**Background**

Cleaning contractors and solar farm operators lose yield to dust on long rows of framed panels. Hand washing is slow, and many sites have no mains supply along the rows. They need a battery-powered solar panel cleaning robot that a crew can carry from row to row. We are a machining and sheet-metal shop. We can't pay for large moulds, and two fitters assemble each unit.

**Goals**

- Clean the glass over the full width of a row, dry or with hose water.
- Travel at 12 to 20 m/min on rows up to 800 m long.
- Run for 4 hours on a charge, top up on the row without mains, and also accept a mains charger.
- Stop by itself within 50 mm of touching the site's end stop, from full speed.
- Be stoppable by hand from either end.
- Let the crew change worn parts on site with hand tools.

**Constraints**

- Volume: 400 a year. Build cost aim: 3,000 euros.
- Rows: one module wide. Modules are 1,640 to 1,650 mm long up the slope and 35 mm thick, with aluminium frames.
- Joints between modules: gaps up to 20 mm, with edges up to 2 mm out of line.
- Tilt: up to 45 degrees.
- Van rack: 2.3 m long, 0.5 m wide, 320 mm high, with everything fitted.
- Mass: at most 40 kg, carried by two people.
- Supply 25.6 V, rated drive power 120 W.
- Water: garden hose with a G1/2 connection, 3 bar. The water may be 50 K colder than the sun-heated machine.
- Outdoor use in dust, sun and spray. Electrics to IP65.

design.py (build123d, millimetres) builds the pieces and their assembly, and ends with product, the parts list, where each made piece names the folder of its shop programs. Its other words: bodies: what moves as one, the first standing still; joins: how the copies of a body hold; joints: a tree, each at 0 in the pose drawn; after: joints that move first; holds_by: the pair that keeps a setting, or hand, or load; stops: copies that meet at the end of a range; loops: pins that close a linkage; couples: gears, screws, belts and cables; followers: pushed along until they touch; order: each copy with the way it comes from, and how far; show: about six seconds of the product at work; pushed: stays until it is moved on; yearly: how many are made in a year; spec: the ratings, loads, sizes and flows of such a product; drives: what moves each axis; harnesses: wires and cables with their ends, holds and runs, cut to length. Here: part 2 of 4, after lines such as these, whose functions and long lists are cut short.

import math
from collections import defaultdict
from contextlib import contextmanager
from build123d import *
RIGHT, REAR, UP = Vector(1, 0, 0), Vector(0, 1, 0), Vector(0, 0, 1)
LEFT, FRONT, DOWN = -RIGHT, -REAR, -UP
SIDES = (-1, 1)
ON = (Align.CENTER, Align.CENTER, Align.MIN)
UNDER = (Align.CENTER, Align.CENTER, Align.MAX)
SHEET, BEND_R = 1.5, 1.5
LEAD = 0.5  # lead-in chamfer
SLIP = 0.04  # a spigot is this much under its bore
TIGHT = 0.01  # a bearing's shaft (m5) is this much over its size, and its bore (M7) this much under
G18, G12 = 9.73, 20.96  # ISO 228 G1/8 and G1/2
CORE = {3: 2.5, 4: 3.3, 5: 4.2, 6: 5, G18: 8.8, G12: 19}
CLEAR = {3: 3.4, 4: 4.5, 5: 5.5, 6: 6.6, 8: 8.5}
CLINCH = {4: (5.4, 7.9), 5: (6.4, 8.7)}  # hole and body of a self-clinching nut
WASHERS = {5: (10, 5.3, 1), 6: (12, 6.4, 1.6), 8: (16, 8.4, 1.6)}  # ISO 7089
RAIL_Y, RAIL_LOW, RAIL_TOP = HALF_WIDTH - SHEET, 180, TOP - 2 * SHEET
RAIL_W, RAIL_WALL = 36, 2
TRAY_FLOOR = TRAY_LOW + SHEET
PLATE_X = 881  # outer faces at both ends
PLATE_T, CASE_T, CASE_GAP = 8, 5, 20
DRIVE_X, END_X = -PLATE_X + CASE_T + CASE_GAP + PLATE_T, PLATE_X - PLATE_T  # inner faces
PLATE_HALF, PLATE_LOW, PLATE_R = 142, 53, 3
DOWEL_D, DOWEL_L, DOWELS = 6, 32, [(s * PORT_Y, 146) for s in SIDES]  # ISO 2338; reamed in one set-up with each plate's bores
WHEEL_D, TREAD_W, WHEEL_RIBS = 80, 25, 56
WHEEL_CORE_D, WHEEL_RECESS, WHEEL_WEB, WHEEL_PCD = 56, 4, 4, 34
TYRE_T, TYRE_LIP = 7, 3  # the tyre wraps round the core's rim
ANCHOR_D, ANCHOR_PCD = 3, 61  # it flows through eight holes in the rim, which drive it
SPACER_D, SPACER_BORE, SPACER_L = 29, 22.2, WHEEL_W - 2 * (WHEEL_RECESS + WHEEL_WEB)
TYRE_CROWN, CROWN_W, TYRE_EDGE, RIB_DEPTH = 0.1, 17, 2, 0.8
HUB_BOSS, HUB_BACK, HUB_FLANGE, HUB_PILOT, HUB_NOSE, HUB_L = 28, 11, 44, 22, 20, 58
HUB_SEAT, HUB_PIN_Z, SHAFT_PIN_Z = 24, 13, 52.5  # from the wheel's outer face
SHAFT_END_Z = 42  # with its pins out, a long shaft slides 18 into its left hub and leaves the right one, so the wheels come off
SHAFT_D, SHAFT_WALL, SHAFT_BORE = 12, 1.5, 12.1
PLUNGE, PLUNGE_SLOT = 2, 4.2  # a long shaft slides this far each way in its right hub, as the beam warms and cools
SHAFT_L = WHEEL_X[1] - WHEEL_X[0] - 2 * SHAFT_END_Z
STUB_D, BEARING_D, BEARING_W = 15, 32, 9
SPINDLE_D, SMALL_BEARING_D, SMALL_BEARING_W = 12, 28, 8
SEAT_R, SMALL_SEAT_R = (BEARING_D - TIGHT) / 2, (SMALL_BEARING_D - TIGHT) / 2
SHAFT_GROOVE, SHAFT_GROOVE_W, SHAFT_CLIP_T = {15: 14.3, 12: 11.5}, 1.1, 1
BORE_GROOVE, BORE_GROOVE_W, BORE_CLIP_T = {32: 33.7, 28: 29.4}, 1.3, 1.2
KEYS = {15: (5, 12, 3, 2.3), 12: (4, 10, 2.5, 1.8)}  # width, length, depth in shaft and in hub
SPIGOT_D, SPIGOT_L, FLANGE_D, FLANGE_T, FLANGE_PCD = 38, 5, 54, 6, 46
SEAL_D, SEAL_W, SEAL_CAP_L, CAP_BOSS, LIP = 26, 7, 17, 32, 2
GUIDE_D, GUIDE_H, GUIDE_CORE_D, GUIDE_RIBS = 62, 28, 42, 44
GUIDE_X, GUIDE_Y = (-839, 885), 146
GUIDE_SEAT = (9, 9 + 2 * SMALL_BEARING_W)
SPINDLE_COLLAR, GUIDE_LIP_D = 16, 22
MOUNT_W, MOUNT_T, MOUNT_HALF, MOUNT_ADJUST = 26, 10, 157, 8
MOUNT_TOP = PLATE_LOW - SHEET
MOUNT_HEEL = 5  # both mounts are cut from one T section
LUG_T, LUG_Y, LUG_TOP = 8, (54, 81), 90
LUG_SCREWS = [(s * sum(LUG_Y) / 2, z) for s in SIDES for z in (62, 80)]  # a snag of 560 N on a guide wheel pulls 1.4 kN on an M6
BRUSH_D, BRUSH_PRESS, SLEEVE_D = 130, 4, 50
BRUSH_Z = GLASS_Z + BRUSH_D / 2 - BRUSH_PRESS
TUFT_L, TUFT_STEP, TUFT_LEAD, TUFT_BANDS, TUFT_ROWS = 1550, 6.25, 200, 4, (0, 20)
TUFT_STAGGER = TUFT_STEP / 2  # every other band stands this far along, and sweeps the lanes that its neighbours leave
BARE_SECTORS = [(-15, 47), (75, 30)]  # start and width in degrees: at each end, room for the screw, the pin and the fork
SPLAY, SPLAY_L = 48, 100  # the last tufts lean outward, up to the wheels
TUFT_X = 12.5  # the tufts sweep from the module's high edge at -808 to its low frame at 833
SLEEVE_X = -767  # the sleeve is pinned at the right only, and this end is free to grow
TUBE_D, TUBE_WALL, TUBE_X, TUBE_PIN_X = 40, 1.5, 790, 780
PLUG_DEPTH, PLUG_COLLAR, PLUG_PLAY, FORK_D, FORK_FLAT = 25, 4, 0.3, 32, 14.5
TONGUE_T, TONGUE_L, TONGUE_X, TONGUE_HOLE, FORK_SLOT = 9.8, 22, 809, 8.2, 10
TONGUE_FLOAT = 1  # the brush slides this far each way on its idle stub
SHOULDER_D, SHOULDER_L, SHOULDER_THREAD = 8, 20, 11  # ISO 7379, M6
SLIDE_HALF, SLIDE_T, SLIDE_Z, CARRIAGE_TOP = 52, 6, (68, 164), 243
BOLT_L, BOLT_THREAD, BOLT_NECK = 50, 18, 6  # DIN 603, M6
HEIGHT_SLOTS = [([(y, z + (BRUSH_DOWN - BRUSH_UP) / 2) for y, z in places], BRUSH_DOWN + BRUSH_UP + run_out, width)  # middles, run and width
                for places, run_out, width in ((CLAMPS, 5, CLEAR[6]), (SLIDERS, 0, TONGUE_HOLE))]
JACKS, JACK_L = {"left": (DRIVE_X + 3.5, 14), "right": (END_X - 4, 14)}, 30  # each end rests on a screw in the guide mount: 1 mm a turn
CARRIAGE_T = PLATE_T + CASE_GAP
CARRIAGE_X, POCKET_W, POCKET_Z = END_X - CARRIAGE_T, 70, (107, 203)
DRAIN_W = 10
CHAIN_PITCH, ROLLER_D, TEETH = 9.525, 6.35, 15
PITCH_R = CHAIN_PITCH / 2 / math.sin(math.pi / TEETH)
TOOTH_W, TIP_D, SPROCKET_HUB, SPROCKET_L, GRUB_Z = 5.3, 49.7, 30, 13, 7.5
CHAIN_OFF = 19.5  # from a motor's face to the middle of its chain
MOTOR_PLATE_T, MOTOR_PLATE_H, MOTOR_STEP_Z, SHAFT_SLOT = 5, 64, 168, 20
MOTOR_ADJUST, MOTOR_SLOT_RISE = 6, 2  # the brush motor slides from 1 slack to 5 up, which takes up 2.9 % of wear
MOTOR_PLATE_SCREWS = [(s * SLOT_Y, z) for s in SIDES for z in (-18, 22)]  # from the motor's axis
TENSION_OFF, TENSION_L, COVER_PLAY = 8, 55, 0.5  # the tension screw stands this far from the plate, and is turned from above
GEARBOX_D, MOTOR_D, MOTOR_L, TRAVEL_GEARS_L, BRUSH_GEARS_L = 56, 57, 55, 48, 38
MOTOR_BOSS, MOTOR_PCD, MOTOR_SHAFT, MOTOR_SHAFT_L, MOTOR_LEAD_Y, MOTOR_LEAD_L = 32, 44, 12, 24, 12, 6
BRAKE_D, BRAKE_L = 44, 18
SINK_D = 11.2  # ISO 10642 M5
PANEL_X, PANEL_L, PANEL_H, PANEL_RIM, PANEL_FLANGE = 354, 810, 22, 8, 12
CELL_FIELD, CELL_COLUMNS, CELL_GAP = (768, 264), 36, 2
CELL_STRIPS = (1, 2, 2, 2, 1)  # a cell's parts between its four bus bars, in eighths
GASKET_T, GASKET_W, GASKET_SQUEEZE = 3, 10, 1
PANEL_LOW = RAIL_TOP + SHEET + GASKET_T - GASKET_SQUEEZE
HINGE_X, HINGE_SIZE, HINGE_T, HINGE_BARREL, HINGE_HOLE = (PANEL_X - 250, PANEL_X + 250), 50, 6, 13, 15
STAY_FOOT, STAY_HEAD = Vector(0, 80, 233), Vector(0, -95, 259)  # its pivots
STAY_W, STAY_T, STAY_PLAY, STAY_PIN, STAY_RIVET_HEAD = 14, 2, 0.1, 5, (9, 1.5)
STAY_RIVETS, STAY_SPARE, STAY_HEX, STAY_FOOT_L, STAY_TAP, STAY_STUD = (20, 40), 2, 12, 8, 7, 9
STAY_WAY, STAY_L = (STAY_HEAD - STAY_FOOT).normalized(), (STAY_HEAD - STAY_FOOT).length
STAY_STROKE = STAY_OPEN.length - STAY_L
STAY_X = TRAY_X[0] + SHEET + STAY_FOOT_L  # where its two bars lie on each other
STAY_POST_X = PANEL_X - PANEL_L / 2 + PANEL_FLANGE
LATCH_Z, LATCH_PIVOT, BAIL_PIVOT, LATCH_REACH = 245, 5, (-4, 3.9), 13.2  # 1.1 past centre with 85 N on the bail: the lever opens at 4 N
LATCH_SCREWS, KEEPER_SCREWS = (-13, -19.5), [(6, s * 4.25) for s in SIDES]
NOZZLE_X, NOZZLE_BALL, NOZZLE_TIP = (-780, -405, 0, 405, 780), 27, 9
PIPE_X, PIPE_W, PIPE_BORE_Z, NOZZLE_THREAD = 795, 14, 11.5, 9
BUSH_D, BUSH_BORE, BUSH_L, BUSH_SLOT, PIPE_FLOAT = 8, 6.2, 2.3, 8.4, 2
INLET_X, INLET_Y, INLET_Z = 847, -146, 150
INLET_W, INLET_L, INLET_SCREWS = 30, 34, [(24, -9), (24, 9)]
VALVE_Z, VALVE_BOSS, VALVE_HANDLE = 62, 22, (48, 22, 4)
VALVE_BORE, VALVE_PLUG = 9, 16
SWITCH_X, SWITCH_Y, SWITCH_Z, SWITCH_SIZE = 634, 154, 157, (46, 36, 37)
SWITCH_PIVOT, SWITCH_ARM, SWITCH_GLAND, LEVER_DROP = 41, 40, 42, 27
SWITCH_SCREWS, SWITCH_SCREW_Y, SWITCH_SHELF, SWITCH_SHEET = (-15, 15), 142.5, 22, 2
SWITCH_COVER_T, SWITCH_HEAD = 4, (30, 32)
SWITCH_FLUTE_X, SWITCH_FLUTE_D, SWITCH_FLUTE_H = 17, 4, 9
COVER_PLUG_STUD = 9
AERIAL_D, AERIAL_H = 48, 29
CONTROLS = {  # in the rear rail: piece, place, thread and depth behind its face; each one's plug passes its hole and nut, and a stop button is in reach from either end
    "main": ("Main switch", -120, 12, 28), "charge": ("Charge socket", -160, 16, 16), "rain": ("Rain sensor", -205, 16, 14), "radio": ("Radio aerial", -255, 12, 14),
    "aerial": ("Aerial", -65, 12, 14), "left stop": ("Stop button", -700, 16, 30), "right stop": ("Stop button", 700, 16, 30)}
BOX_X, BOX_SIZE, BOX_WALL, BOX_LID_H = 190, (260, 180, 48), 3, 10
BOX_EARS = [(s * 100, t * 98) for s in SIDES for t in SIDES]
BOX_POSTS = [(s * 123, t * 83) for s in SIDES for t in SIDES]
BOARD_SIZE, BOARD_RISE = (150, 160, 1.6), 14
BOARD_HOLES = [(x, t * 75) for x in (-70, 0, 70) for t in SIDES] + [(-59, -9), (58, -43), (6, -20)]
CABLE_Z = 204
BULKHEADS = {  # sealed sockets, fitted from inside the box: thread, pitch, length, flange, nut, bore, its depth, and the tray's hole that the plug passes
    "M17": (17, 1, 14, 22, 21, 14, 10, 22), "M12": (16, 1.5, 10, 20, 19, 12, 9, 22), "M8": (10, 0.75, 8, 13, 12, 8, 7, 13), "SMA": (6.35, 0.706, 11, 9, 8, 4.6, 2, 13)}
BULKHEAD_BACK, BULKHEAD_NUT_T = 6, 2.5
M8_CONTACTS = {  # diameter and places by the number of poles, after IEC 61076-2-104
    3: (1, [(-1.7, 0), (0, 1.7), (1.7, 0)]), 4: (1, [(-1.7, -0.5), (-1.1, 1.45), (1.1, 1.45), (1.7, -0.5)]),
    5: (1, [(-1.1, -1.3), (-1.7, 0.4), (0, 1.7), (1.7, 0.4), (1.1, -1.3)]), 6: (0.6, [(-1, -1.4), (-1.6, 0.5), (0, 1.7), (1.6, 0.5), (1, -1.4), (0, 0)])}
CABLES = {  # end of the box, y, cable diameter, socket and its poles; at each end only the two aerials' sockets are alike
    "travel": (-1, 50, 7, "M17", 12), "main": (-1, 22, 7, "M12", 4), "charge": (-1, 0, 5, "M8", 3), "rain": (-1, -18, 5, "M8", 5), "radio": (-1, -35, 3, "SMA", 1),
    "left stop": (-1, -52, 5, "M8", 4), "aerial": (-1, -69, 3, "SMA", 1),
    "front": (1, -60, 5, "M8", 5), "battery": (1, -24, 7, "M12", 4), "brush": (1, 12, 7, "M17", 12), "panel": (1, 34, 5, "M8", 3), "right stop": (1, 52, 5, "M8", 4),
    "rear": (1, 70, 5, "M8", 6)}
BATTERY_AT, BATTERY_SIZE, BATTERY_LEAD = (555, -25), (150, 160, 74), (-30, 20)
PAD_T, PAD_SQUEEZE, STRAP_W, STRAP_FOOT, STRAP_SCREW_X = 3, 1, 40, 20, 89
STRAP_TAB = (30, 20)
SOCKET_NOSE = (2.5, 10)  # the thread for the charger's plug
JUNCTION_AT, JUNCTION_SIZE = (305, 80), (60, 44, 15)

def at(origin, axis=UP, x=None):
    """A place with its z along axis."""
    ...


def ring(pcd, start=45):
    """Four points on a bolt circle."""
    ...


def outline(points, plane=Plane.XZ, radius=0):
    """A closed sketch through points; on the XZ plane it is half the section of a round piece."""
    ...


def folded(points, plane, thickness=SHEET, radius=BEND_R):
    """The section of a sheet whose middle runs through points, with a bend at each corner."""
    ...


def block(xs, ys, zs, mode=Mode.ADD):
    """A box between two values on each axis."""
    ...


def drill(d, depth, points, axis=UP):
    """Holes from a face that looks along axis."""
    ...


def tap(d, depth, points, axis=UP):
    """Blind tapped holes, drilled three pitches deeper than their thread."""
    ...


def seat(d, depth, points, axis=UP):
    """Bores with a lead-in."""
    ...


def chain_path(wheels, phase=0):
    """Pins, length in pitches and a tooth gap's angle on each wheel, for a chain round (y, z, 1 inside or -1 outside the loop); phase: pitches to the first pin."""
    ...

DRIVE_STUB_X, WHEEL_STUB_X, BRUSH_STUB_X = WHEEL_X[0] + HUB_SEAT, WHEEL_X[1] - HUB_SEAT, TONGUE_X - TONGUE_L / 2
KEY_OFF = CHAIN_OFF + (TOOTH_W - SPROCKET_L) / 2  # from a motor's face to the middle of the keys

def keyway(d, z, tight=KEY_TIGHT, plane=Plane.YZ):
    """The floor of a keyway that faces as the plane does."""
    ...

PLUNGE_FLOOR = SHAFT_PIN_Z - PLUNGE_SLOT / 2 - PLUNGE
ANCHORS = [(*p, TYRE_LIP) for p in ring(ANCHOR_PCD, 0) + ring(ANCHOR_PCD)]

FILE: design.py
def make_wheel_hub():
    """Carries a pair of wheels and sleeves the stub to the long shaft; z = 0 is the wheel's outer face."""
    boss, flange, pilot, nose = HUB_BOSS / 2, HUB_FLANGE / 2, (HUB_PILOT - SLIP) / 2, HUB_NOSE / 2
    stub_r, shaft_r, web = STUB_D / 2, SHAFT_BORE / 2, 2 * TREAD_W - WHEEL_RECESS
    with BuildPart() as part:
        revolve(outline([(boss - LEAD, -HUB_BACK), (boss, LEAD - HUB_BACK), (boss, -WHEEL_RECESS), (flange - LEAD, -WHEEL_RECESS), (flange, LEAD - WHEEL_RECESS),
                         (flange, WHEEL_RECESS - LEAD), (flange - LEAD, WHEEL_RECESS), (pilot, WHEEL_RECESS), (pilot, web), (nose, web + 1), (nose, HUB_L - LEAD), (nose - LEAD, HUB_L),
                         (shaft_r + LEAD, HUB_L), (shaft_r, HUB_L - LEAD), (shaft_r, HUB_SEAT), (stub_r, HUB_SEAT), (stub_r, LEAD - HUB_BACK), (stub_r + LEAD, -HUB_BACK)]), Axis.Z)
        drill(4, 2 * WHEEL_RECESS, [(*p, WHEEL_RECESS) for p in ring(WHEEL_PCD, 0)])
        drill(5, HUB_BOSS, [(0, boss, HUB_PIN_Z)], REAR)
        drill(4, HUB_BOSS, [(0, boss, SHAFT_PIN_Z)], REAR)  # the long shaft's left pin is fast in this hole; its right pin slides in the slot
        block((-nose, nose), (-PLUNGE_SLOT / 2, PLUNGE_SLOT / 2), (PLUNGE_FLOOR, HUB_L), Mode.SUBTRACT)
    return part.part


def rim(d, core_d, width):
    """The outside of a wheel's core, which the tyre is moulded round."""
    side, top = core_d / 2, d / 2 - TYRE_T
    return [(side, 0), (side, TYRE_LIP), (top, TYRE_LIP), (top, width - TYRE_LIP), (side, width - TYRE_LIP), (side, width)]


def tyre(d, core_d, width, ribs):
    r, edge = d / 2, d / 2 - TYRE_CROWN
    with BuildPart(mode=Mode.PRIVATE) as notch:
        for z, tread in ((0, edge), (width / 2, r), (width, edge)):
            with BuildSketch(Plane.XY.offset(z)):
                Polygon((tread - RIB_DEPTH, 0), (tread + RIB_DEPTH, -2 * RIB_DEPTH), (tread + RIB_DEPTH, 2 * RIB_DEPTH), align=None)
        loft(ruled=True)
    with BuildPart() as part:
        with BuildSketch(Plane.XZ) as section:
            Polygon((edge, 0), *[(r, (width + s * CROWN_W) / 2) for s in SIDES], (edge, width), *rim(d, core_d, width)[::-1], align=None)
            fillet([v for v in section.vertices() if abs(v.X - edge) < 0.01], TYRE_EDGE)
        revolve(axis=Axis.Z)
        with PolarLocations(0, ribs, 180 / ribs):
            add(notch.part, mode=Mode.SUBTRACT)
    return part.part


def make_wheel_core():
    """A cup, its web toward z = 0; two stand rim to rim, clamped on a spacer."""
    bore, recess, inside, web = HUB_PILOT / 2, WHEEL_CORE_D / 2 - 4, WHEEL_CORE_D / 2 - 2, WHEEL_RECESS + WHEEL_WEB
    with BuildPart() as part:
        revolve(outline(rim(WHEEL_D, WHEEL_CORE_D, TREAD_W) + [(inside, TREAD_W), (inside, web), (bore + LEAD, web), (bore, web - LEAD), (bore, WHEEL_RECESS + LEAD),
                                                              (bore + LEAD, WHEEL_RECESS), (recess, WHEEL_RECESS), (recess, 0)]), Axis.Z)
        drill(CLEAR[4], web, ring(WHEEL_PCD, 0), DOWN)
        drill(ANCHOR_D, TREAD_W, ANCHORS, DOWN)
    return part.part


def make_wheel_tyre():
    with BuildPart() as part:
        add(tyre(WHEEL_D, WHEEL_CORE_D, TREAD_W, WHEEL_RIBS))
        with Locations(*ANCHORS):
            Cylinder(ANCHOR_D / 2, TREAD_W - 2 * TYRE_LIP, align=ON)
    return part.part


def make_wheel_spacer():
    bore, r = SPACER_BORE / 2, SPACER_D / 2
    with BuildPart() as part:
        revolve(outline([(bore + LEAD, 0), (r, 0), (r, SPACER_L), (bore + LEAD, SPACER_L), (bore, SPACER_L - LEAD), (bore, LEAD)]), Axis.Z)
    return part.part


def make_long_shaft():
    pin = SHAFT_PIN_Z - SHAFT_END_Z
    with BuildPart() as part:
        with BuildSketch():
            Circle(SHAFT_D / 2)
            Circle(SHAFT_D / 2 - SHAFT_WALL, mode=Mode.SUBTRACT)
        extrude(amount=SHAFT_L)
        drill(4, 2 * SHAFT_D, [(0, SHAFT_D, pin)], REAR)
        drill(4, 2 * SHAFT_D, [(SHAFT_D, 0, SHAFT_L - pin)], RIGHT)
    return part.part


def make_guide_core():
    bore, lip = SMALL_SEAT_R, GUIDE_LIP_D / 2
    with BuildPart() as part:
        revolve(outline(rim(GUIDE_D, GUIDE_CORE_D, GUIDE_H) + [(lip, GUIDE_H), (lip, GUIDE_SEAT[1]), (bore, GUIDE_SEAT[1]), (bore, LEAD), (bore + LEAD, 0)]), Axis.Z)
        drill(BORE_GROOVE[SMALL_BEARING_D], BORE_GROOVE_W, [(0, 0, GUIDE_SEAT[0])])
    return part.part


def make_guide_tyre():
    return tyre(GUIDE_D, GUIDE_CORE_D, GUIDE_H, GUIDE_RIBS)


def make_guide_spindle():
    """A sleeve with its shoulder at z = 0, clamped to its mount by a bolt whose washer retains the bearings."""
    r, bore, collar = (SPINDLE_D + TIGHT) / 2, CLEAR[8] / 2, SPINDLE_COLLAR / 2
    low, high = -2 * SMALL_BEARING_W, MOUNT_TOP - MOUNT_T - GUIDE_SEAT[1]
    with BuildPart() as part:
        revolve(outline([(bore, low), (r - LEAD, low), (r, low + LEAD), (r, 0), (collar, 0), (collar, high - LEAD), (collar - LEAD, high), (bore, high)]), Axis.Z)
    return part.part


MOUNT_FACE = {"left": DRIVE_X, "right": PLATE_X}  # where the lugs lie on their plate
MOUNT_BAR = {"left": (-MOUNT_HEEL, MOUNT_W), "right": (LUG_T - MOUNT_W, LUG_T + MOUNT_HEEL)}
MOUNT_SLOT_X = {end: x - side * MOUNT_ADJUST / 2 - MOUNT_FACE[end] for end, x, side in zip(MOUNT_FACE, GUIDE_X, SIDES)}


def mount_section(end):
    (near, far), high = MOUNT_BAR[end], LUG_TOP - MOUNT_TOP
    with BuildSketch(Plane.XZ) as section:
        Polygon((near, -MOUNT_T), (far, -MOUNT_T), (far, 0), (LUG_T, 0), (LUG_T, high), (0, high), (0, 0), (near, 0), align=None)
        fillet([v for v in section.vertices() if abs(v.Y) > 1], 1)
    return section.sketch


def guide_mount(end):
    """A bar under the edge of a plate, with two lugs on its face x = 0; each spindle can be set inward along its slot."""
    with BuildPart() as part:
        extrude(mount_section(end), MOUNT_HALF, both=True)
        for ys in ((-MOUNT_HALF, -LUG_Y[1]), (-LUG_Y[0], LUG_Y[0]), (LUG_Y[1], MOUNT_HALF)):
            block((0, LUG_T), ys, (0, LUG_TOP), Mode.SUBTRACT)
        with BuildSketch():
            with Locations(*[(MOUNT_SLOT_X[end], s * GUIDE_Y) for s in SIDES]):
                SlotCenterToCenter(MOUNT_ADJUST, CLEAR[8])
        extrude(amount=-MOUNT_T, mode=Mode.SUBTRACT)
        drill(CLEAR[6], LUG_T, [(LUG_T, y, z - MOUNT_TOP) for y, z in LUG_SCREWS], RIGHT)
        drill(6, MOUNT_T, [Vector(JACKS[end]) + LEFT * MOUNT_FACE[end]])
    return part.part


def make_left_guide_mount():
    return guide_mount("left")


def make_right_guide_mount():
    return guide_mount("right")


# ---------------------------------------------------------------- brush

def brush_plate(top, thickness):
    """A plate with the seat of a bearing housing in its face z = 0, and four slots for its height."""
    with BuildPart() as part:
        extrude(outline([(-SLIDE_HALF, SLIDE_Z[0]), (SLIDE_HALF, SLIDE_Z[0]), (SLIDE_HALF, top), (-SLIDE_HALF, top)], Plane.XY, 6), thickness, dir=DOWN)
        with BuildSketch():
            for middles, run, width in HEIGHT_SLOTS:
                with Locations(*middles):
                    SlotCenterToCenter(run, width, rotation=90)
        extrude(amount=-thickness, mode=Mode.SUBTRACT)
        seat(SPIGOT_D, thickness, [(0, BRUSH_Z)])
        drill(4, thickness, [(u, BRUSH_Z + v) for u, v in ring(FLANGE_PCD)])
    return part.part


def make_brush_slide():
    return brush_plate(SLIDE_Z[1], SLIDE_T)


def make_brush_carriage():
    """Carries the brush's bearing and, on a step, the motor plate; the end plate closes its chain pocket."""
    with BuildPart() as part:
        add(brush_plate(CARRIAGE_TOP, CARRIAGE_T))
        with BuildSketch(Plane.XY.offset(-CARRIAGE_T)):
            with Locations((0, sum(POCKET_Z) / 2)):
                SlotCenterToCenter(POCKET_Z[1] - POCKET_Z[0], POCKET_W, rotation=90)
            with Locations((0, SLIDE_Z[0])):  # the drain, through which a key reaches the lower set screw
                Rectangle(DRAIN_W, 2 * DRAIN_W)
        extrude(amount=CASE_GAP, mode=Mode.SUBTRACT)
        block((-SLIDE_HALF, SLIDE_HALF), (MOTOR_STEP_Z, CARRIAGE_TOP), (-MOTOR_PLATE_T, 0), Mode.SUBTRACT)
        with BuildSketch():
            with Locations((0, POCKET_Z[1] + MOTOR_SLOT_RISE)):
                SlotCenterToCenter(MOTOR_ADJUST, SHAFT_SLOT, rotation=90)
        extrude(amount=-PLATE_T, mode=Mode.SUBTRACT)
        tap(5, 12, [(y, POCKET_Z[1] + z, -MOTOR_PLATE_T) for y, z in MOTOR_PLATE_SCREWS])
        drill(5, PLATE_T, [(0, CARRIAGE_TOP, GRUB_Z - CHAIN_OFF)], REAR)  # for oil and for the upper set screw's key; a screw plugs it
    return part.part


MOTOR_SLOTS = [(y, z - MOTOR_SLOT_RISE) for y, z in MOTOR_PLATE_SCREWS]


def make_motor_plate():
    """Slides on the carriage to set the brush chain's slack; the motor lies on z = 0."""
    with BuildPart() as part:
        with BuildSketch():
            RectangleRounded(2 * SLIDE_HALF, MOTOR_PLATE_H, PLATE_R)
            with Locations(*MOTOR_SLOTS):
                SlotCenterToCenter(MOTOR_ADJUST, CLEAR[5], rotation=90, mode=Mode.SUBTRACT)
        extrude(amount=-MOTOR_PLATE_T)
        seat(MOTOR_BOSS, MOTOR_PLATE_T, [(0, 0)])
        with Locations(*[at((*p, -MOTOR_PLATE_T), DOWN) for p in ring(MOTOR_PCD)]):
            CounterSinkHole(CLEAR[5] / 2, SINK_D / 2, counter_sink_angle=90)
    return part.part


def make_brush_tube():
    with BuildPart() as part:
        with BuildSketch():
            Circle(TUBE_D / 2)
            Circle(TUBE_D / 2 - TUBE_WALL, mode=Mode.SUBTRACT)
        extrude(amount=TUBE_X, both=True)
        drill(5, 2 * TUBE_D, [(0, TUBE_D, s * TUBE_PIN_X) for s in SIDES], REAR)
    return part.part


FORK_Z = (BRUSH_STUB_X - TONGUE_FLOAT - TUBE_X, BRUSH_STUB_X + TONGUE_L - TONGUE_FLOAT - TUBE_X)


def make_brush_plug():
    """Closes the tube at z = 0; its fork slips over a stub's tongue from below, and a shoulder screw leaves it free to align."""
    plug, collar, fork = (TUBE_D - PLUG_PLAY) / 2 - TUBE_WALL, SLEEVE_D / 2 - 1, FORK_D / 2
    with BuildPart() as part:
        revolve(outline([(0, -PLUG_DEPTH), (plug - 1, -PLUG_DEPTH), (plug, 1 - PLUG_DEPTH), (plug, 0), (collar, 0), (collar, PLUG_COLLAR - LEAD), (collar - LEAD, PLUG_COLLAR),
                         (fork, PLUG_COLLAR), (fork, FORK_Z[1] - 1), (fork - 1, FORK_Z[1]), (0, FORK_Z[1])]), Axis.Z)
        block((-FORK_SLOT / 2, FORK_SLOT / 2), (-FORK_D, FORK_D), FORK_Z, Mode.SUBTRACT)
        block((FORK_FLAT, FORK_D), (-FORK_D, FORK_D), FORK_Z, Mode.SUBTRACT)
        drill(TONGUE_HOLE, FORK_D, [(FORK_D, 0, TONGUE_X - TUBE_X)], RIGHT)
        drill(6, FORK_D, [(-FORK_D, 0, TONGUE_X - TUBE_X)], LEFT)
        drill(5, 2 * TUBE_D, [(0, TUBE_D, TUBE_PIN_X - TUBE_X)], REAR)
    return part.part


# ---------------------------------------------------------------- water kit and electrics

def pipe_section():
    with BuildSketch(Plane.YZ) as section:
        Rectangle(PIPE_W, PIPE_BORE_Z, align=(Align.CENTER, Align.MAX))
        fillet(section.vertices().group_by(Axis.Y)[0], 2)
        Circle(PIPE_W / 2)
        Circle(CORE[G18] / 2, mode=Mode.SUBTRACT)
    return section.sketch


def make_spray_pipe():
    with BuildPart() as part:
        extrude(pipe_section(), PIPE_X, both=True)
        for s in SIDES:
            drill(G18, 9, [(s * PIPE_X, 0, 0)], RIGHT * s)
        drill(6, PIPE_BORE_Z, [(x, 0, -PIPE_BORE_Z) for x in NOZZLE_X], DOWN)
    return part.part


def make_nozzle_bush():
    """Longer than the rail's flange is thick, so that a nozzle grips the pipe and leaves the rail free."""
    return make_sleeve(BUSH_D, BUSH_BORE, 0, BUSH_L)


def make_inlet_block():
    """A G1/2 port at the origin leads to a G1/8 port behind it."""
    with BuildPart() as part:
        block((-INLET_W / 2, END_X - INLET_X), (0, INLET_L), (-INLET_W / 2, INLET_W / 2))
        tap(G12, 12, [(0, 0, 0)], FRONT)
        drill(G18, 8, [(0, INLET_L, 0)], REAR)
        drill(CORE[G18], INLET_L, [(0, INLET_L, 0)], REAR)
        tap(5, 10, [(END_X - INLET_X, y, z) for y, z in INLET_SCREWS], RIGHT)
    return part.part


def make_switch_bracket():
    """An angle under the rail; the switch's back lies on y = 0."""
    mid, back = SWITCH_SHEET / 2, SWITCH_Y - SWITCH_SIZE[1] / 2
    angle = [(SWITCH_SHELF, -mid), (-mid, -mid), (-mid, SWITCH_Z - SWITCH_SIZE[2] / 2 - RAIL_LOW)]
    with BuildPart() as part:
        extrude(folded(angle, Plane.YZ, SWITCH_SHEET, SWITCH_SHEET), SWITCH_SIZE[0] / 2 + 1, both=True)
        drill(CLEAR[4], SWITCH_SHEET, [(x, SWITCH_SCREW_Y - back) for x in SWITCH_SCREWS])
        drill(CLEAR[4], SWITCH_SHEET, [(x, 0, SWITCH_Z - RAIL_LOW) for x in SWITCH_SCREWS], REAR)
    return part.part


def make_battery_strap():
    """Its legs hold the battery along the beam, and two tabs along the row."""
    mid, leg, tab = SHEET / 2, BATTERY_SIZE[0] / 2 + SHEET, BATTERY_SIZE[1] / 2 + SHEET
    top = PAD_T - PAD_SQUEEZE + BATTERY_SIZE[2] + mid
    with BuildPart() as part:
        extrude(folded([(-leg - STRAP_FOOT, mid), (-leg, mid), (-leg, top), (leg, top), (leg, mid), (leg + STRAP_FOOT, mid)], Plane.XZ), STRAP_W / 2, both=True)
        extrude(folded([(-tab, top - STRAP_TAB[1]), (-tab, top), (tab, top), (tab, top - STRAP_TAB[1])], Plane.YZ), STRAP_TAB[0] / 2, both=True)
        drill(CLEAR[4], SHEET, [(s * STRAP_SCREW_X, 0) for s in SIDES], DOWN)
    return part.part


def make_battery_pad():
    with BuildPart() as part:
        with BuildSketch():
            RectangleRounded(BATTERY_SIZE[0] - 10, BATTERY_SIZE[1] - 10, 5)
        extrude(amount=PAD_T)
    return part.part


def make_lid_gasket():
    with BuildPart() as part:
        with BuildSketch():
            RectangleRounded(PANEL_L - 2, 2 * RAIL_Y - 2, 2)
            RectangleRounded(PANEL_L - 2 - 2 * GASKET_W, 2 * (RAIL_Y - GASKET_W) - 2, 2, mode=Mode.SUBTRACT)
        extrude(amount=GASKET_T)
    return part.part


def make_controller_board():
    with BuildPart() as part:
        with BuildSketch():
            Rectangle(*BOARD_SIZE[:2])
        extrude(amount=BOARD_SIZE[2])
        drill(3.2, BOARD_SIZE[2], BOARD_HOLES, DOWN)
    return part.part


# ---------------------------------------------------------------- standard parts

def hexagon(flats, z0, z1, mode=Mode.ADD):
    with BuildSketch(Plane.XY.offset(z0)) as face:
        RegularPolygon(flats / 2, 6, major_radius=False)
    extrude(face.sketch, z1 - z0, mode=mode)


def discs(*steps, mode=Mode.ADD):
    """Cylinders about z, each given by diameter, from and to."""
    for d, z0, z1 in steps:
        with Locations((0, 0, (z0 + z1) / 2)):
            Cylinder(d / 2, abs(z1 - z0), mode=mode)


def make_sleeve(outside, bore, z0, z1):
    """A washer, or a ring of a bearing."""
    with BuildPart() as part:
        discs((outside, z0, z1))
        discs((bore, z0, z1), mode=Mode.SUBTRACT)
    return part.part


def make_washer(d):
    outside, bore, thick = WASHERS[d]
    return make_sleeve(outside, bore, 0, thick)


def make_screw(kind, d, length):
    r, tip = d / 2, min(0.12 * d, 0.6)
    key = {3: 2.5, 4: 3, 5: 4, 6: 5}[d] if kind == "Cap" else d / 2 if kind == "Set" else {2.5: 1.5, 3: 2, 4: 2.5, 5: 3, 6: 4, 8: 5}[d]
    top = {"Cap": d, "Button": 0.55 * d}.get(kind, 0)
    with BuildPart() as part:
        with BuildSketch(Plane.XZ):
            with BuildLine():
                Polyline((0, top), (0, -length), (r - tip, -length), (r, tip - length))
                if kind == "Cap":
                    head = {3: 5.5, 4: 7, 5: 8.5, 6: 10}[d] / 2
                    Polyline((r, tip - length), (r, 0), (head, 0), (head, 0.9 * d), (0.9 * head, d), (0, d))
                elif kind == "Button":
                    head = {2.5: 4.7, 3: 5.7, 4: 7.6, 5: 9.5, 6: 10.5, 8: 14}[d] / 2
                    Polyline((r, tip - length), (r, 0), (head, 0), (head, 0.15 * top))
                    RadiusArc((head, 0.15 * top), (0.43 * head, top), -1.1 * head)
                    Line((0.43 * head, top), (0, top))
                elif kind == "Countersunk":
                    Polyline((r, tip - length), (r, r - 1.12 * d), (1.12 * d, 0), (0, 0))
                else:
                    Polyline((r, tip - length), (r, 0), (0, 0))
            make_face()
        revolve(axis=Axis.Z)
        hexagon(key, top - 0.45 * d, top, Mode.SUBTRACT)
    return part.part


def make_shoulder_screw(length):
    with BuildPart() as part:
        discs((13, 0, 5.5), (SHOULDER_D, -length, 0), (6, -length - SHOULDER_THREAD, 0))
        chamfer(part.edges().group_by(Axis.Z)[0] + part.edges().group_by(Axis.Z)[-1], LEAD)
        hexagon(4, 2.2, 5.5, Mode.SUBTRACT)
    return part.part


def make_tension_screw():
    with BuildPart() as part:
        hexagon(10, 0, 4)
        discs((6, -TENSION_L, 0))
        chamfer(part.edges().group_by(Axis.Z)[0], LEAD)
    return part.part

def make_carriage_bolt():
    with BuildPart() as part:
        with BuildSketch(Plane.XZ):
            with BuildLine():
                Polyline((8, 0), (0, 0), (0, 3.5))
                TangentArc((0, 3.5), (8, 0), tangent=(1, 0))
            make_face()
        revolve(axis=Axis.Z)
        Box(BOLT_NECK, BOLT_NECK, 4, align=UNDER)
        discs((5.35, -BOLT_L, 0), (6, -BOLT_L, BOLT_THREAD - BOLT_L))
        chamfer(part.edges().group_by(Axis.Z)[0], LEAD)
    return part.part


def make_nut(d, flats, high, collar=0):
    """A hexagon nut; with a collar it holds a nylon insert."""
    with BuildPart() as part:
        hexagon(flats, 0, high)
        if collar:
            discs((0.92 * flats, high, high + collar))
        discs((d, 0, high + collar), mode=Mode.SUBTRACT)
    return part.part


def make_clinch_nut(d):
    with BuildPart() as part:
        discs((CLINCH[d][0], -0.9, 0), (CLINCH[d][1], 0, 2))
        discs((d, -1, 2), mode=Mode.SUBTRACT)
    return part.part


def make_spring_pin(d, length):
    """ISO 8752, drawn in its hole."""
    with BuildPart() as part:
        Cylinder(d / 2, length)
        chamfer(part.edges().filter_by(GeomType.CIRCLE), 0.1 * d)
        Cylinder(0.3 * d, length, mode=Mode.SUBTRACT)
        block((-0.3, 0.3), (-d, 0), (-length, length), Mode.SUBTRACT)
    return part.part


def make_dowel():
    with BuildPart() as part:
        discs((DOWEL_D, 0, DOWEL_L))
        chamfer(part.edges().filter_by(GeomType.CIRCLE), 0.6)
    return part.part


def make_key(d):
    wide, long, deep, _ = KEYS[d]
    with BuildPart() as part:
        extrude(keyway(d, 0, tight=0), wide, dir=RIGHT)
    return part.part


def make_shaft_circlip(d):
    inner = SHAFT_GROOVE[d] / 2
    with BuildPart() as part:
        with BuildSketch():
            with Locations((0, 0.4)):
                Circle(inner + 1.7)
            with PolarLocations(inner + 1.6, 2, 248, 88):
                Circle(1.7)
                Circle(0.85, mode=Mode.SUBTRACT)
            Circle(inner, mode=Mode.SUBTRACT)
            Rectangle(3, d, align=(Align.CENTER, Align.MAX), mode=Mode.SUBTRACT)
        extrude(amount=SHAFT_CLIP_T)
    return part.part


def make_bore_circlip(d):
    outer = BORE_GROOVE[d] / 2
    with BuildPart() as part:
        with BuildSketch():
            Circle(outer)
            with Locations((0, -0.6)):
                Circle(outer - 2.5, mode=Mode.SUBTRACT)
            with PolarLocations(outer - 3, 2, 245, 100):
                Circle(2.2)
                Circle(1.1, mode=Mode.SUBTRACT)
            Rectangle(5.5, d, align=(Align.CENTER, Align.MAX), mode=Mode.SUBTRACT)
        extrude(amount=BORE_CLIP_T)
    return part.part


def make_shaft_seal():
    r, case = STUB_D / 2, SEAL_D / 2
    with BuildPart() as part:
        revolve(outline([(case, 0), (case, SEAL_W), (case - 1.5, SEAL_W), (case - 1.5, 2), (r + 2.5, 2), (r + 2.5, 6.5), (r + 1.5, 6.5), (r, 5), (r + 1.5, 2), (r + 1.5, 0)]), Axis.Z)
    return part.part


# ---------------------------------------------------------------- bought drive parts

def toothed_disc():
    """ISO 606 teeth about z = 0, a tooth toward +x."""
    bed, flank = 0.505 * ROLLER_D + 0.1, math.radians(64)
    side, root = 0.13 * CHAIN_PITCH, TIP_D / 2 - CHAIN_PITCH / 2
    foot = Vector(PITCH_R - bed * math.cos(flank), bed * math.sin(flank))
    tip = foot + Vector(math.sin(flank), math.cos(flank)) * 4
    with BuildPart() as part:
        revolve(outline([(0, -TOOTH_W / 2), (root, -TOOTH_W / 2), (TIP_D / 2, side - TOOTH_W / 2), (TIP_D / 2, TOOTH_W / 2 - side), (root, TOOTH_W / 2), (0, TOOTH_W / 2)]), Axis.Z)
        with BuildSketch(mode=Mode.PRIVATE) as gap:
            with BuildLine():
                ThreePointArc(foot, (PITCH_R - bed, 0), (foot.X, -foot.Y))
                Polyline((foot.X, -foot.Y), (tip.X, -tip.Y), tip, foot)
            make_face()
        with BuildSketch():
            with PolarLocations(0, TEETH, 180 / TEETH):
                add(gap.sketch)
        extrude(amount=TOOTH_W, both=True, mode=Mode.SUBTRACT)
    return part.part


def make_sprocket(bore):
    wide, _, _, deep = KEYS[bore]
    with BuildPart() as part:
        add(toothed_disc())
        discs((SPROCKET_HUB, 0, SPROCKET_L - TOOTH_W / 2))
        seat(bore, SPROCKET_L, [(0, 0, SPROCKET_L - TOOTH_W / 2)])
        block((0, bore / 2 + deep), (-wide / 2, wide / 2), (-SPROCKET_L, SPROCKET_L), Mode.SUBTRACT)
        drill(4, SPROCKET_HUB, [(SPROCKET_HUB, 0, GRUB_Z)], RIGHT)
    return part.part


def make_idler_sprocket():
    with BuildPart() as part:
        add(toothed_disc())
        discs((SPROCKET_HUB + 3, -SMALL_BEARING_W / 2, SMALL_BEARING_W / 2))
        discs((17.3, -SMALL_BEARING_W, SMALL_BEARING_W), mode=Mode.SUBTRACT)
    return part.part


def make_chain(wheels, phase=0):
    pins = chain_path(wheels, phase)[0]
    links = [Location((p + q) / 2, (0, 0, math.degrees(math.atan2(q.Y - p.Y, q.X - p.X)))) for p, q in zip(pins, pins[1:] + pins[:1])]
    with BuildPart() as part:
        for places, inside, thick in ((links[1::2], 2.86, 1.3), (links[::2], 4.3, 1.05)):
            with BuildSketch(Plane.XY.offset(inside), Plane.XY.offset(-inside - thick)):
                with Locations(*places):
                    SlotCenterToCenter(CHAIN_PITCH, 8.26)
            extrude(amount=thick)
        with Locations(*pins):
            Cylinder(ROLLER_D / 2, 5.5)
            Cylinder(3.28 / 2, 13.5)
    return part.part


def make_gear_motor(gears, brake=0):
    """A brushless motor with a planetary gearbox and perhaps a brake; its face is z = 0, and its cable leaves the back."""
    back = -gears - MOTOR_L
    with BuildPart() as part:
        discs((GEARBOX_D, -gears, 0), (MOTOR_D, back, -gears), (MOTOR_BOSS - SLIP, 0, 4))
        chamfer(part.edges().group_by(Axis.Z)[0] + part.edges().group_by(Axis.Z)[-1], 0.8)
        if brake:
            discs((BRAKE_D, back - brake, back))
        with Locations((MOTOR_LEAD_Y, 0, back - brake)):
            Cylinder(6, MOTOR_LEAD_L, align=UNDER)
        drill(5, 10, ring(MOTOR_PCD))
        drill(MOTOR_SHAFT + 0.1, 14, [(0, 0, 4)])
    return part.part


def make_motor_shaft():
    with BuildPart() as part:
        discs((MOTOR_SHAFT, -10, MOTOR_SHAFT_L))
        chamfer(part.edges().group_by(Axis.Z)[-1], LEAD)
        extrude(keyway(MOTOR_SHAFT, KEY_OFF), MOTOR_SHAFT, dir=RIGHT, mode=Mode.SUBTRACT)
    return part.part


def make_brush_sleeve():
    with BuildPart() as part:
        add(make_sleeve(SLEEVE_D, TUBE_D + 0.2, SLEEVE_X, TUBE_X))
        drill(5, 2 * SLEEVE_D, [(0, SLEEVE_D, TUBE_PIN_X)], REAR)
    return part.part


def tuft(lean):
    # a bundle of bristles is one solid
    with BuildPart() as part:
        for r, spread, thick, z in ((SLEEVE_D / 2, 4.5, 4.5, 0), (BRUSH_D / 2 - 0.3, 13, 6, lean)):
            with BuildSketch(Plane.YZ.offset(r)):
                Polygon(*[(spread / 2 * math.cos(k * math.pi / 3), z + thick / 2 * math.sin(k * math.pi / 3)) for k in range(6)], align=None)
        loft(ruled=True)
    return part.part.solid()


def make_brush_tufts():
    """Nylon tufts in staggered spiral bands of two rows, which sweep the dust toward the low end; none stands over a pin, fork or screw."""
    tufts, upright = [], tuft(0)
    for k in range(round(TUFT_L / TUFT_STAGGER)):
        z = TUFT_STAGGER * k - TUFT_L / 2
        lean = math.copysign(SPLAY * max(0, 1 - (TUFT_L / 2 - abs(z)) / SPLAY_L), z)
        shape = tuft(lean) if lean else upright
        angles = [(360 * (z / TUFT_LEAD + band / TUFT_BANDS) + row) % 360 for band in range(k % 2, TUFT_BANDS, 2) for row in TUFT_ROWS]
        clear = abs(TUFT_X + z + lean) < TUBE_PIN_X - TUFT_STEP
        tufts += [shape.moved(Location((0, 0, TUFT_X + z), (0, 0, a))) for a in angles if clear or all((a - start) % 360 > wide for start, wide in BARE_SECTORS)]
    return Part(Compound(tufts).wrapped)


# ---------------------------------------------------------------- charging panel, hinges and latch

GLASS_TOP, GLASS_T, FRAME_WALL = PANEL_H - 1.5, 4, 1.5
HINGE_TAPS = [(x - PANEL_X + s * HINGE_HOLE, RAIL_Y, RAIL_TOP + HINGE_HOLE - PANEL_LOW) for x in HINGE_X for s in SIDES]
STAY_TAP_AT = STAY_HEAD + Vector(STAY_POST_X - PANEL_X, 0, -PANEL_LOW)
KEEPER_TAPS = [(y, -RAIL_Y, LATCH_Z + LATCH_REACH + x - PANEL_LOW) for x, y in KEEPER_SCREWS]


def panel_slab(inset, z0, z1, mode=Mode.ADD):
    block((inset - PANEL_L / 2, PANEL_L / 2 - inset), (inset - RAIL_Y, RAIL_Y - inset), (z0, z1), mode)


def make_panel_frame():
    with BuildPart() as part:
        panel_slab(0, 0, PANEL_H)
        for z in (5, 18):  # flutes round the outside
            panel_slab(0, z, z + 1, Mode.SUBTRACT)
            panel_slab(0.4, z, z + 1)
        panel_slab(FRAME_WALL, FRAME_WALL, GLASS_TOP, Mode.SUBTRACT)
        panel_slab(PANEL_RIM, GLASS_TOP, PANEL_H, Mode.SUBTRACT)
        panel_slab(PANEL_FLANGE, 0, FRAME_WALL, Mode.SUBTRACT)
        for x in HINGE_X:  # nut strips
            block((x - PANEL_X - 22, x - PANEL_X + 22), (RAIL_Y - 8, RAIL_Y - FRAME_WALL), (FRAME_WALL, GLASS_TOP - GLASS_T))
        block((-10, 10), (FRAME_WALL - RAIL_Y, 8 - RAIL_Y), (FRAME_WALL, GLASS_TOP - GLASS_T))
        block((FRAME_WALL - PANEL_L / 2, STAY_TAP_AT.X), (STAY_TAP_AT.Y - 22, STAY_TAP_AT.Y + 22), (FRAME_WALL, GLASS_TOP - GLASS_T))
        drill(6, PANEL_FLANGE - FRAME_WALL, [STAY_TAP_AT], RIGHT)
        drill(5, 8, HINGE_TAPS, REAR)
        drill(2.5, 8, KEEPER_TAPS, FRONT)
    return part.part


def make_panel_glass():
    with BuildPart() as part:
        panel_slab(FRAME_WALL + 1, GLASS_TOP - GLASS_T, GLASS_TOP)
    return part.part


def make_panel_cells():
    # the cells are laminated under the glass, and drawn on it
    pitch, row = CELL_FIELD[0] / CELL_COLUMNS, CELL_FIELD[1] / 2 - CELL_GAP
    with BuildPart() as part:
        with BuildSketch(Plane.XY.offset(GLASS_TOP)):
            for k, share in enumerate(CELL_STRIPS):
                y = CELL_GAP + row * (sum(CELL_STRIPS[:k]) + share / 2) / sum(CELL_STRIPS)
                with GridLocations(pitch, 2 * y, CELL_COLUMNS, 2):
                    Rectangle(pitch - CELL_GAP, row * share / sum(CELL_STRIPS) - CELL_GAP)
        extrude(amount=0.2)
    return part.part


def make_junction_box():
    with BuildPart() as part:
        with Locations((*JUNCTION_AT, GLASS_TOP - GLASS_T)):
            Box(*JUNCTION_SIZE, align=UNDER)
        fillet(part.edges().filter_by(Axis.Z), 4)
    return part.part


def make_hinge_leaf(side):
    """The fixed leaf (-1) has the longer barrel and the pin; the moving one (1) has the friction cartridge."""
    half, r = HINGE_SIZE / 2, HINGE_BARREL / 2
    barrel = (-half, 6) if side < 0 else (6.2, half)
    with BuildPart() as part:
        block((side * (r + 0.3), side * half), (-half, half), (0, HINGE_T))
        fillet(part.edges().filter_by(Axis.Z).sort_by(lambda e: side * e.center().X)[-2:], 3)
        block((0, side * (r + 0.4)), barrel, (0, HINGE_T))
        with Locations(at((0, 0, r), REAR)):
            discs((HINGE_BARREL, *barrel))
            discs((6 + 0.02 * side, 0, half - 1), mode=Mode.ADD if side < 0 else Mode.SUBTRACT)
        with Locations(*[(side * HINGE_HOLE, s * HINGE_HOLE, HINGE_T) for s in SIDES]):
            CounterSinkHole(CLEAR[5] / 2, SINK_D / 2, counter_sink_angle=90)
    return part.part


def stay_rivet(z0, z1):
    """A pin from z0 through a bar whose far face is z1, and its head."""
    discs((STAY_PIN, z0, z1 + STAY_PLAY), (STAY_RIVET_HEAD[0], z1 + STAY_PLAY, z1 + STAY_PLAY + STAY_RIVET_HEAD[1]))


def make_stay_foot():
    """The stay's lower pivot; x points to the upper one, and the two bars meet in z = 0."""
    with BuildPart() as part:
        hexagon(STAY_HEX, -STAY_FOOT_L, 0)
        stay_rivet(0, STAY_PLAY + STAY_T)
        drill(5, STAY_TAP, [(0, 0, -STAY_FOOT_L)], DOWN)
    return part.part


def make_stay_arm():
    """The end of its slot stops the slide's outer rivet."""
    end = STAY_RIVETS[1] + STAY_STROKE - STAY_PLAY / 2
    with BuildPart() as part:
        with BuildSketch(Plane.XY.offset(STAY_PLAY)):
            SlotCenterPoint((end / 2, 0), (end, 0), STAY_W)
            SlotCenterPoint(((STAY_RIVETS[0] - STAY_SPARE + end) / 2, 0), (end, 0), STAY_PIN + STAY_PLAY, mode=Mode.SUBTRACT)
            Circle((STAY_PIN + STAY_PLAY) / 2, mode=Mode.SUBTRACT)
        extrude(amount=STAY_T)
    return part.part


def make_stay_slide():
    with BuildPart() as part:
        with BuildSketch():
            SlotCenterPoint(((STAY_RIVETS[0] + STAY_L) / 2, 0), (STAY_L, 0), STAY_W)
        extrude(amount=-STAY_T)
        drill(STAY_PIN + STAY_PLAY, STAY_T, [(STAY_L, 0)])
        with Locations(*[(x, 0) for x in STAY_RIVETS]):
            stay_rivet(0, STAY_PLAY + STAY_T)
    return part.part


def make_stay_post():
    seat_z = STAY_POST_X - STAY_X
    with BuildPart() as part:
        hexagon(STAY_HEX, seat_z, -STAY_T - STAY_PLAY)
        discs((6, seat_z - STAY_STUD, seat_z))
        stay_rivet(-STAY_T - STAY_PLAY, 0)
    return part.part


def make_latch_base():
    """Screwed from behind; the lever's pivot stands over x = 0, and the bail reaches toward +x."""
    with BuildPart() as part:
        with BuildSketch(Plane.XZ):
            with Locations((0, LATCH_PIVOT)):
                Circle(2.7)
                Rectangle(5.4, LATCH_PIVOT, align=(Align.CENTER, Align.MAX))
        extrude(amount=3.75, both=True)
        block((-3, 3), (-2.95, 2.95), (0, 9), Mode.SUBTRACT)
        block((-22.5, 2.7), (-3.75, 3.75), (0, 0.8))
        with Locations(at((0, 0, LATCH_PIVOT), REAR)):
            discs((2, -5, 5), (3.2, 4.8, 5.4), (3.2, -5.4, -4.8))
        with Locations(*[(x, 0) for x in LATCH_SCREWS]):
            discs((5.5, 0, 5))
            discs((3, 0, 5), mode=Mode.SUBTRACT)
    return part.part


def make_latch_lever():
    with BuildPart() as part:
        with BuildSketch(Plane.XZ):
            Polygon((0, 8.8), (-21, 8.8), (-25, 10.4), (-25, 9.6), (-21, 8), (-18, 7.2), (-4.5, 1.8), (0, 1.2), align=None)
            with Locations((0, LATCH_PIVOT)):
                Circle(3.8)
                Circle(1.05, mode=Mode.SUBTRACT)
            with Locations(BAIL_PIVOT):
                Circle(0.95, mode=Mode.SUBTRACT)
        extrude(amount=4.7, both=True)
        block((-21, 0), (-3.9, 3.9), (0, 8), Mode.SUBTRACT)
        block((0, 4), (-3.9, 3.9), (0, 9), Mode.SUBTRACT)
        extrude(outline([(4, -5), (4, 5), (-12, 5), (-25, 2.8), (-25, -2.8), (-12, -5)], Plane.XY), 11, dir=UP, mode=Mode.INTERSECT)
    return part.part


def make_latch_bail():
    (x, z), y, wire, tip = BAIL_PIVOT, 6.6, 0.9, LATCH_REACH + 1.1
    with BuildPart() as part:
        with BuildLine() as path:
            FilletPolyline((x, -3.9, z), (x, -y, z), (tip, -y, z), (tip, y, z), (x, y, z), (x, 3.9, z), radius=1.6)
        with BuildSketch(Plane((x, -3.9, z), z_dir=FRONT)):
            Circle(wire)
        sweep(path=path.line)
    return part.part


def make_latch_keeper():
    with BuildPart() as part:
        block((0, 9.5), (-7.5, 7.5), (0, 0.8))
        fillet(part.edges().filter_by(Axis.Z), 2.5)
        extrude(outline([(0, 0), (0, 5.4), (0.9, 7), (0.2, 7.4), (-0.8, 5.6), (-0.8, 0.6)]), 3.75, both=True)
        block((-0.4, 1), (-3.75, 3.75), (0.3, 0.8))
        drill(2.7, 1, KEEPER_SCREWS, DOWN)
    return part.part


# ---------------------------------------------------------------- bought water fittings

def make_nozzle_holder():
    """A hollow brass screw that holds the pipe to the rail, and ends in a ball."""
    with BuildPart() as part:
        hexagon(11, 0, 5)
        discs((6, -NOZZLE_THREAD, 0), (8, 5, NOZZLE_BALL - 8), (5, 5, NOZZLE_BALL))
        with Locations((0, 0, NOZZLE_BALL)):
            Sphere(4.5)
        discs((3, -NOZZLE_THREAD, NOZZLE_BALL), (5.6, NOZZLE_BALL, NOZZLE_BALL + 5), mode=Mode.SUBTRACT)
    return part.part


def make_nozzle_tip(off_centre=False):
    """Turns and tilts stiffly on the ball at the origin; its fan lies along x, or toward +x only."""
    with BuildPart() as part:
        discs((11, -1.6, NOZZLE_TIP))
        chamfer(part.edges().group_by(Axis.Z)[-1], 2.5)
        Sphere(4.5, mode=Mode.SUBTRACT)
        discs((3, 0, NOZZLE_TIP - 3), (1.2, 0, NOZZLE_TIP), mode=Mode.SUBTRACT)
        block((-0.8 if off_centre else -6, 6), (-0.7, 0.7), (NOZZLE_TIP - 1.5, NOZZLE_TIP), Mode.SUBTRACT)
    return part.part


def make_pipe_plug():
    with BuildPart() as part:
        discs((G18, -6, 0), (14, 0, 3))
        hexagon(5, -2, 3, Mode.SUBTRACT)
    return part.part


FITTING_H, ELBOW_H, ELBOW_REACH = 21, 15, 23.5


def make_push_in_fitting():
    with BuildPart() as part:
        hexagon(14, 0, 5)
        discs((G18, -6, 0), (13.8, 5, 18.5), (12, 18.5, FITTING_H))
        discs((6, -6, FITTING_H), (8, 2.5, FITTING_H), mode=Mode.SUBTRACT)
    return part.part


def make_push_in_elbow():
    with BuildPart() as part:
        hexagon(13, 0, 5)
        discs((G18, -6, 0), (10, 5, ELBOW_H))
        with Locations(at((0, 0, ELBOW_H), RIGHT)):
            discs((14, 0, ELBOW_REACH - 2.5), (12, 0, ELBOW_REACH))
            Cone(4.5, 7, 7, align=UNDER)
            discs((6, -3.5, ELBOW_REACH), (8, 5, ELBOW_REACH), mode=Mode.SUBTRACT)
        discs((5.6, -6, ELBOW_H), mode=Mode.SUBTRACT)
    return part.part


def fluted(bore, steps, flutes):
    """Steps round a bore, with grip flutes (radius, from, to)."""
    with BuildPart() as part:
        revolve(outline([(bore / 2, steps[0][1]), *steps, (bore / 2, steps[-1][1])]), Axis.Z)
        with PolarLocations(flutes[0] + 1.8, 10):
            discs((6, *flutes[1:]), mode=Mode.SUBTRACT)
    return part.part


def make_valve_body():
    """A plug valve between a G1/2 thread and the nipple of a garden hose coupling; the plug stands along y."""
    steps = [(G12 / 2, -10), (G12 / 2, 18), (13, 18), (14, 19), (14, 24), (11, 24), (11, 27), (13, 27), (13, 33), (9.5, 33), (9.5, 75), (10.5, 75), (10.5, 85),
             (7.5, 86), (7.5, 92), (8.5, 92), (8.5, 95), (6.5, 97), (6.5, 100), (7.8, 101), (7.8, 105), (6.5, 107)]
    with BuildPart() as part:
        add(fluted(VALVE_BORE, steps, (14, 18, 24)))
        with Locations(at((0, 0, VALVE_Z), REAR)):
            Cylinder(VALVE_BOSS / 2, VALVE_BOSS)
            discs((VALVE_PLUG, -VALVE_PLUG / 2, VALVE_BOSS), mode=Mode.SUBTRACT)
        discs((VALVE_BORE, 0, 2 * VALVE_Z), mode=Mode.SUBTRACT)
    return part.part


def make_valve_nut():
    return fluted(G12, [(11.7, 0), (11.7, 5), (14, 5), (15, 6), (15, 16), (13, 18)], (15, 5, 18))


def make_valve_handle():
    """The plug with its handle, which lies along the bore (x) when the valve is open."""
    (long, wide, thick), low = VALVE_HANDLE, VALVE_BOSS / 2 + 0.1
    with BuildPart() as part:
        with BuildSketch(Plane.XY.offset(low)):
            RectangleRounded(long, wide, 8)
        extrude(amount=thick)
        fillet(part.edges().group_by(Axis.Z)[-1], 1.5)
        with BuildSketch(Plane.XY.offset(low + thick)):
            SlotOverall(long - 6, 4)
        extrude(amount=thick)
        fillet(part.edges().group_by(Axis.Z)[-1], 1.5)
        discs((VALVE_PLUG - SLIP, 0.1 - VALVE_PLUG / 2, low))
        drill(VALVE_BORE, 2 * VALVE_PLUG, [(VALVE_PLUG, 0, 0)], RIGHT)
    return part.part


# ---------------------------------------------------------------- bought electrics

def make_switch_body():
    """A roller lever limit switch about its middle: gland toward -x, head toward +x."""
    with BuildPart() as part:
        Box(*SWITCH_SIZE)
        chamfer(part.edges().filter_by(Axis.Y).group_by(Axis.Z)[0], 4)
        fillet(part.edges().filter_by(Axis.X).group_by(Axis.Z)[-1], 2)
        with Locations((0, 0, -SWITCH_SIZE[2] / 2)), GridLocations(2 * SWITCH_FLUTE_X, SWITCH_SIZE[1], 2, 2):  # flutes beside the cover's screws
            discs((SWITCH_FLUTE_D, 0, SWITCH_FLUTE_H), mode=Mode.SUBTRACT)
        drill(4, 8, [(x, -SWITCH_SIZE[1] / 2) for x in SWITCH_SCREWS], FRONT)
    return part.part


def make_switch_cover():
    long, wide, high = SWITCH_SIZE
    with BuildPart() as part:
        with Locations((0, 0, -high / 2)):
            Box(long - 8, wide, SWITCH_COVER_T, align=UNDER)
        fillet(part.edges().filter_by(Axis.Z), 3)
        chamfer(part.edges().group_by(Axis.Z)[0], 1)
    return part.part


def make_switch_screw():
    # only the head of the switch's own screws is drawn
    with BuildPart() as part:
        discs((5.5, 0, 2))
        fillet(part.edges().group_by(Axis.Z)[-1], 1.2)
        with Locations((0, 0, 2)):
            for size in ((3, 0.7), (0.7, 3)):
                Box(*size, 2.4, mode=Mode.SUBTRACT)
    return part.part


def make_switch_gland():
    with BuildPart() as part:
        hexagon(19, SWITCH_SIZE[0] / 2, SWITCH_SIZE[0] / 2 + 4)
        discs((18, SWITCH_SIZE[0] / 2, SWITCH_GLAND))
        fillet(part.edges().group_by(Axis.Z)[-1], 4)
    return part.part


def make_switch_head():
    with BuildPart() as part:
        block((SWITCH_SIZE[0] / 2, SWITCH_PIVOT + SWITCH_HEAD[0] / 2), *[(-size / 2, size / 2) for size in SWITCH_HEAD])
        fillet(part.edges().filter_by(Axis.X), 3)
        with Locations((SWITCH_PIVOT, 0)):
            discs((16, 6.2 - LEVER_DROP, 0))
            discs((7.1, -LEVER_DROP, 0), mode=Mode.SUBTRACT)
    return part.part


def make_switch_lever():
    with BuildPart() as part:
        block((-14, 7), (-6, 6), (-5, 6))
        block((7, SWITCH_ARM + 4), (-4, 4), (-3, 1))
        discs((7, 0, LEVER_DROP))
        with Locations((SWITCH_ARM, 0)):
            discs((5, -13, 2.5))
    return part.part


def make_control(name, outside, body):
    """A unit that a nut holds in the rear rail; z = 0 is the rail's outer face."""
    _, _, thread, depth = CONTROLS[name]
    with BuildPart() as part:
        discs((thread, -RAIL_WALL - 6, 0), *outside, (body, -depth, -RAIL_WALL))
    return part.part


def make_main_switch():
    """A toggle switch that goes in from behind."""
    _, _, thread, depth = CONTROLS["main"]
    with BuildPart() as part:
        block((-14, 14), (-8, 8), (-depth, -RAIL_WALL))
        discs((thread, -RAIL_WALL, 8))
        with Locations(Location((0, 0, 5), (0, 8, 0))):
            Cone(2, 3, 19, align=ON)
    return part.part


def make_stop_button():
    return make_control("left stop", [(20, 0, 5), (12, 5, 13)], 14.5)


def make_stop_head():
    with BuildPart() as part:
        discs((30, 13, 27))
        fillet(part.edges().group_by(Axis.Z)[-1], 6)
    return part.part


def make_charge_socket():
    with BuildPart() as part:
        add(make_control("charge", [(19, 0, SOCKET_NOSE[0]), (16, *SOCKET_NOSE)], 14))
        drill(13.2, 9, [(0, 0, 10)])
        with GridLocations(7.6, 0, 2, 1):
            discs((2, 0, 8))
    return part.part


def make_socket_cap():
    with BuildPart() as part:
        discs((19, SOCKET_NOSE[0] + 1, SOCKET_NOSE[1] + 3))
        chamfer(part.edges().group_by(Axis.Z)[-1], 1)
        discs((16, *SOCKET_NOSE), mode=Mode.SUBTRACT)
    return part.part


def make_rain_sensor():
    with BuildPart() as part:
        add(make_control("rain", [(22, 0, 4)], 9))
        extrude(outline([(9, 4), (-9, 4), (2, 27), (9, 27)], Plane.YZ), 18, both=True)  # the grid slopes, so that it drains
    return part.part


def make_radio_aerial():
    with BuildPart() as part:
        add(make_control("radio", [(46, 0, 16)], 9))
        fillet(part.edges().group_by(Axis.Z)[-1], 6)
    return part.part


def make_aerial():
    """The modem's aerial; the rail is its ground plane, and its lead leaves through the hollow stud."""
    with BuildPart() as part:
        add(make_control("aerial", [(AERIAL_D, 0, AERIAL_H)], 9))
        fillet(part.edges().group_by(Axis.Z)[-1], AERIAL_D / 4)
    return part.part


def make_cover_plug():
    """Closes the cover's spare hole for an accessory."""
    with BuildPart() as part:
        discs((15, 0, 7))
        fillet(part.edges().group_by(Axis.Z)[-1], 4)
        discs((8, -COVER_PLUG_STUD, 0))
    return part.part


def make_battery():
    with BuildPart() as part:
        Box(*BATTERY_SIZE, align=ON)
        fillet(part.edges(), 4)
    return part.part


def box_shell(high):
    """Half of the controller box, open toward +z, with a post in each corner."""
    long, wide = BOX_SIZE[:2]
    with BuildPart() as part:
        with BuildSketch():
            RectangleRounded(long, wide, 6)
        extrude(amount=high)
        with BuildSketch(Plane.XY.offset(BOX_WALL)):
            Rectangle(long - 2 * BOX_WALL, wide - 2 * BOX_WALL)
            with Locations(*BOX_POSTS):
                Circle(6, mode=Mode.SUBTRACT)
        extrude(amount=high, mode=Mode.SUBTRACT)
    return part.part


def make_controller_box():
    with BuildPart() as part:
        add(box_shell(BOX_SIZE[2]))
        with Locations(*BOX_EARS):
            Box(24, 16, BOX_WALL, align=ON)
        with Locations(*BOARD_HOLES):
            discs((7, 0, BOARD_RISE))
        drill(CLEAR[4], BOX_WALL, BOX_EARS, DOWN)
        drill(3, 8, [(*p, BOARD_RISE) for p in BOARD_HOLES])
        drill(4, 12, [(*p, BOX_SIZE[2]) for p in BOX_POSTS])
        for end, y, _, socket, _ in CABLES.values():
            drill(BULKHEADS[socket][0] + 0.2, BOX_WALL, [(end * BOX_SIZE[0] / 2, y, CABLE_Z - TRAY_FLOOR)], RIGHT * end)
    return part.part


def make_box_seal():
    with BuildPart() as part:
        with Locations((0, 0, -BOX_WALL)):
            add(box_shell(BOX_WALL + 1))
        split(bisect_by=Plane.XY)
        drill(CLEAR[4], 1, BOX_POSTS, DOWN)
    return part.part


def make_box_lid():
    with BuildPart() as part:
        add(box_shell(BOX_LID_H))
        drill(CLEAR[4], BOX_LID_H, BOX_POSTS, DOWN)
    return part.part


def make_bulkhead(socket, poles=0, male=False):
    """z = 0 is the inner face of the box's wall, where its flange seals."""
    thread, _, length, flange, _, bore, deep, _ = BULKHEADS[socket]
    with BuildPart() as part:
        discs((thread, -BULKHEAD_BACK, length), (flange, -3, 0))
        drill(bore, deep, [(0, 0, length)])
        if not male:
            discs((0.7 * bore, 0, length - LEAD))  # the insert; only those of the M8 sockets have their contacts
        if poles:
            pin, places = M8_CONTACTS[poles]
            with Locations(*places):
                discs((pin, length - deep, length - LEAD), mode=Mode.ADD if male else Mode.SUBTRACT)
    return part.part


def make_bulkhead_nut(socket):
    return make_nut(BULKHEADS[socket][0], BULKHEADS[socket][4], BULKHEAD_NUT_T)
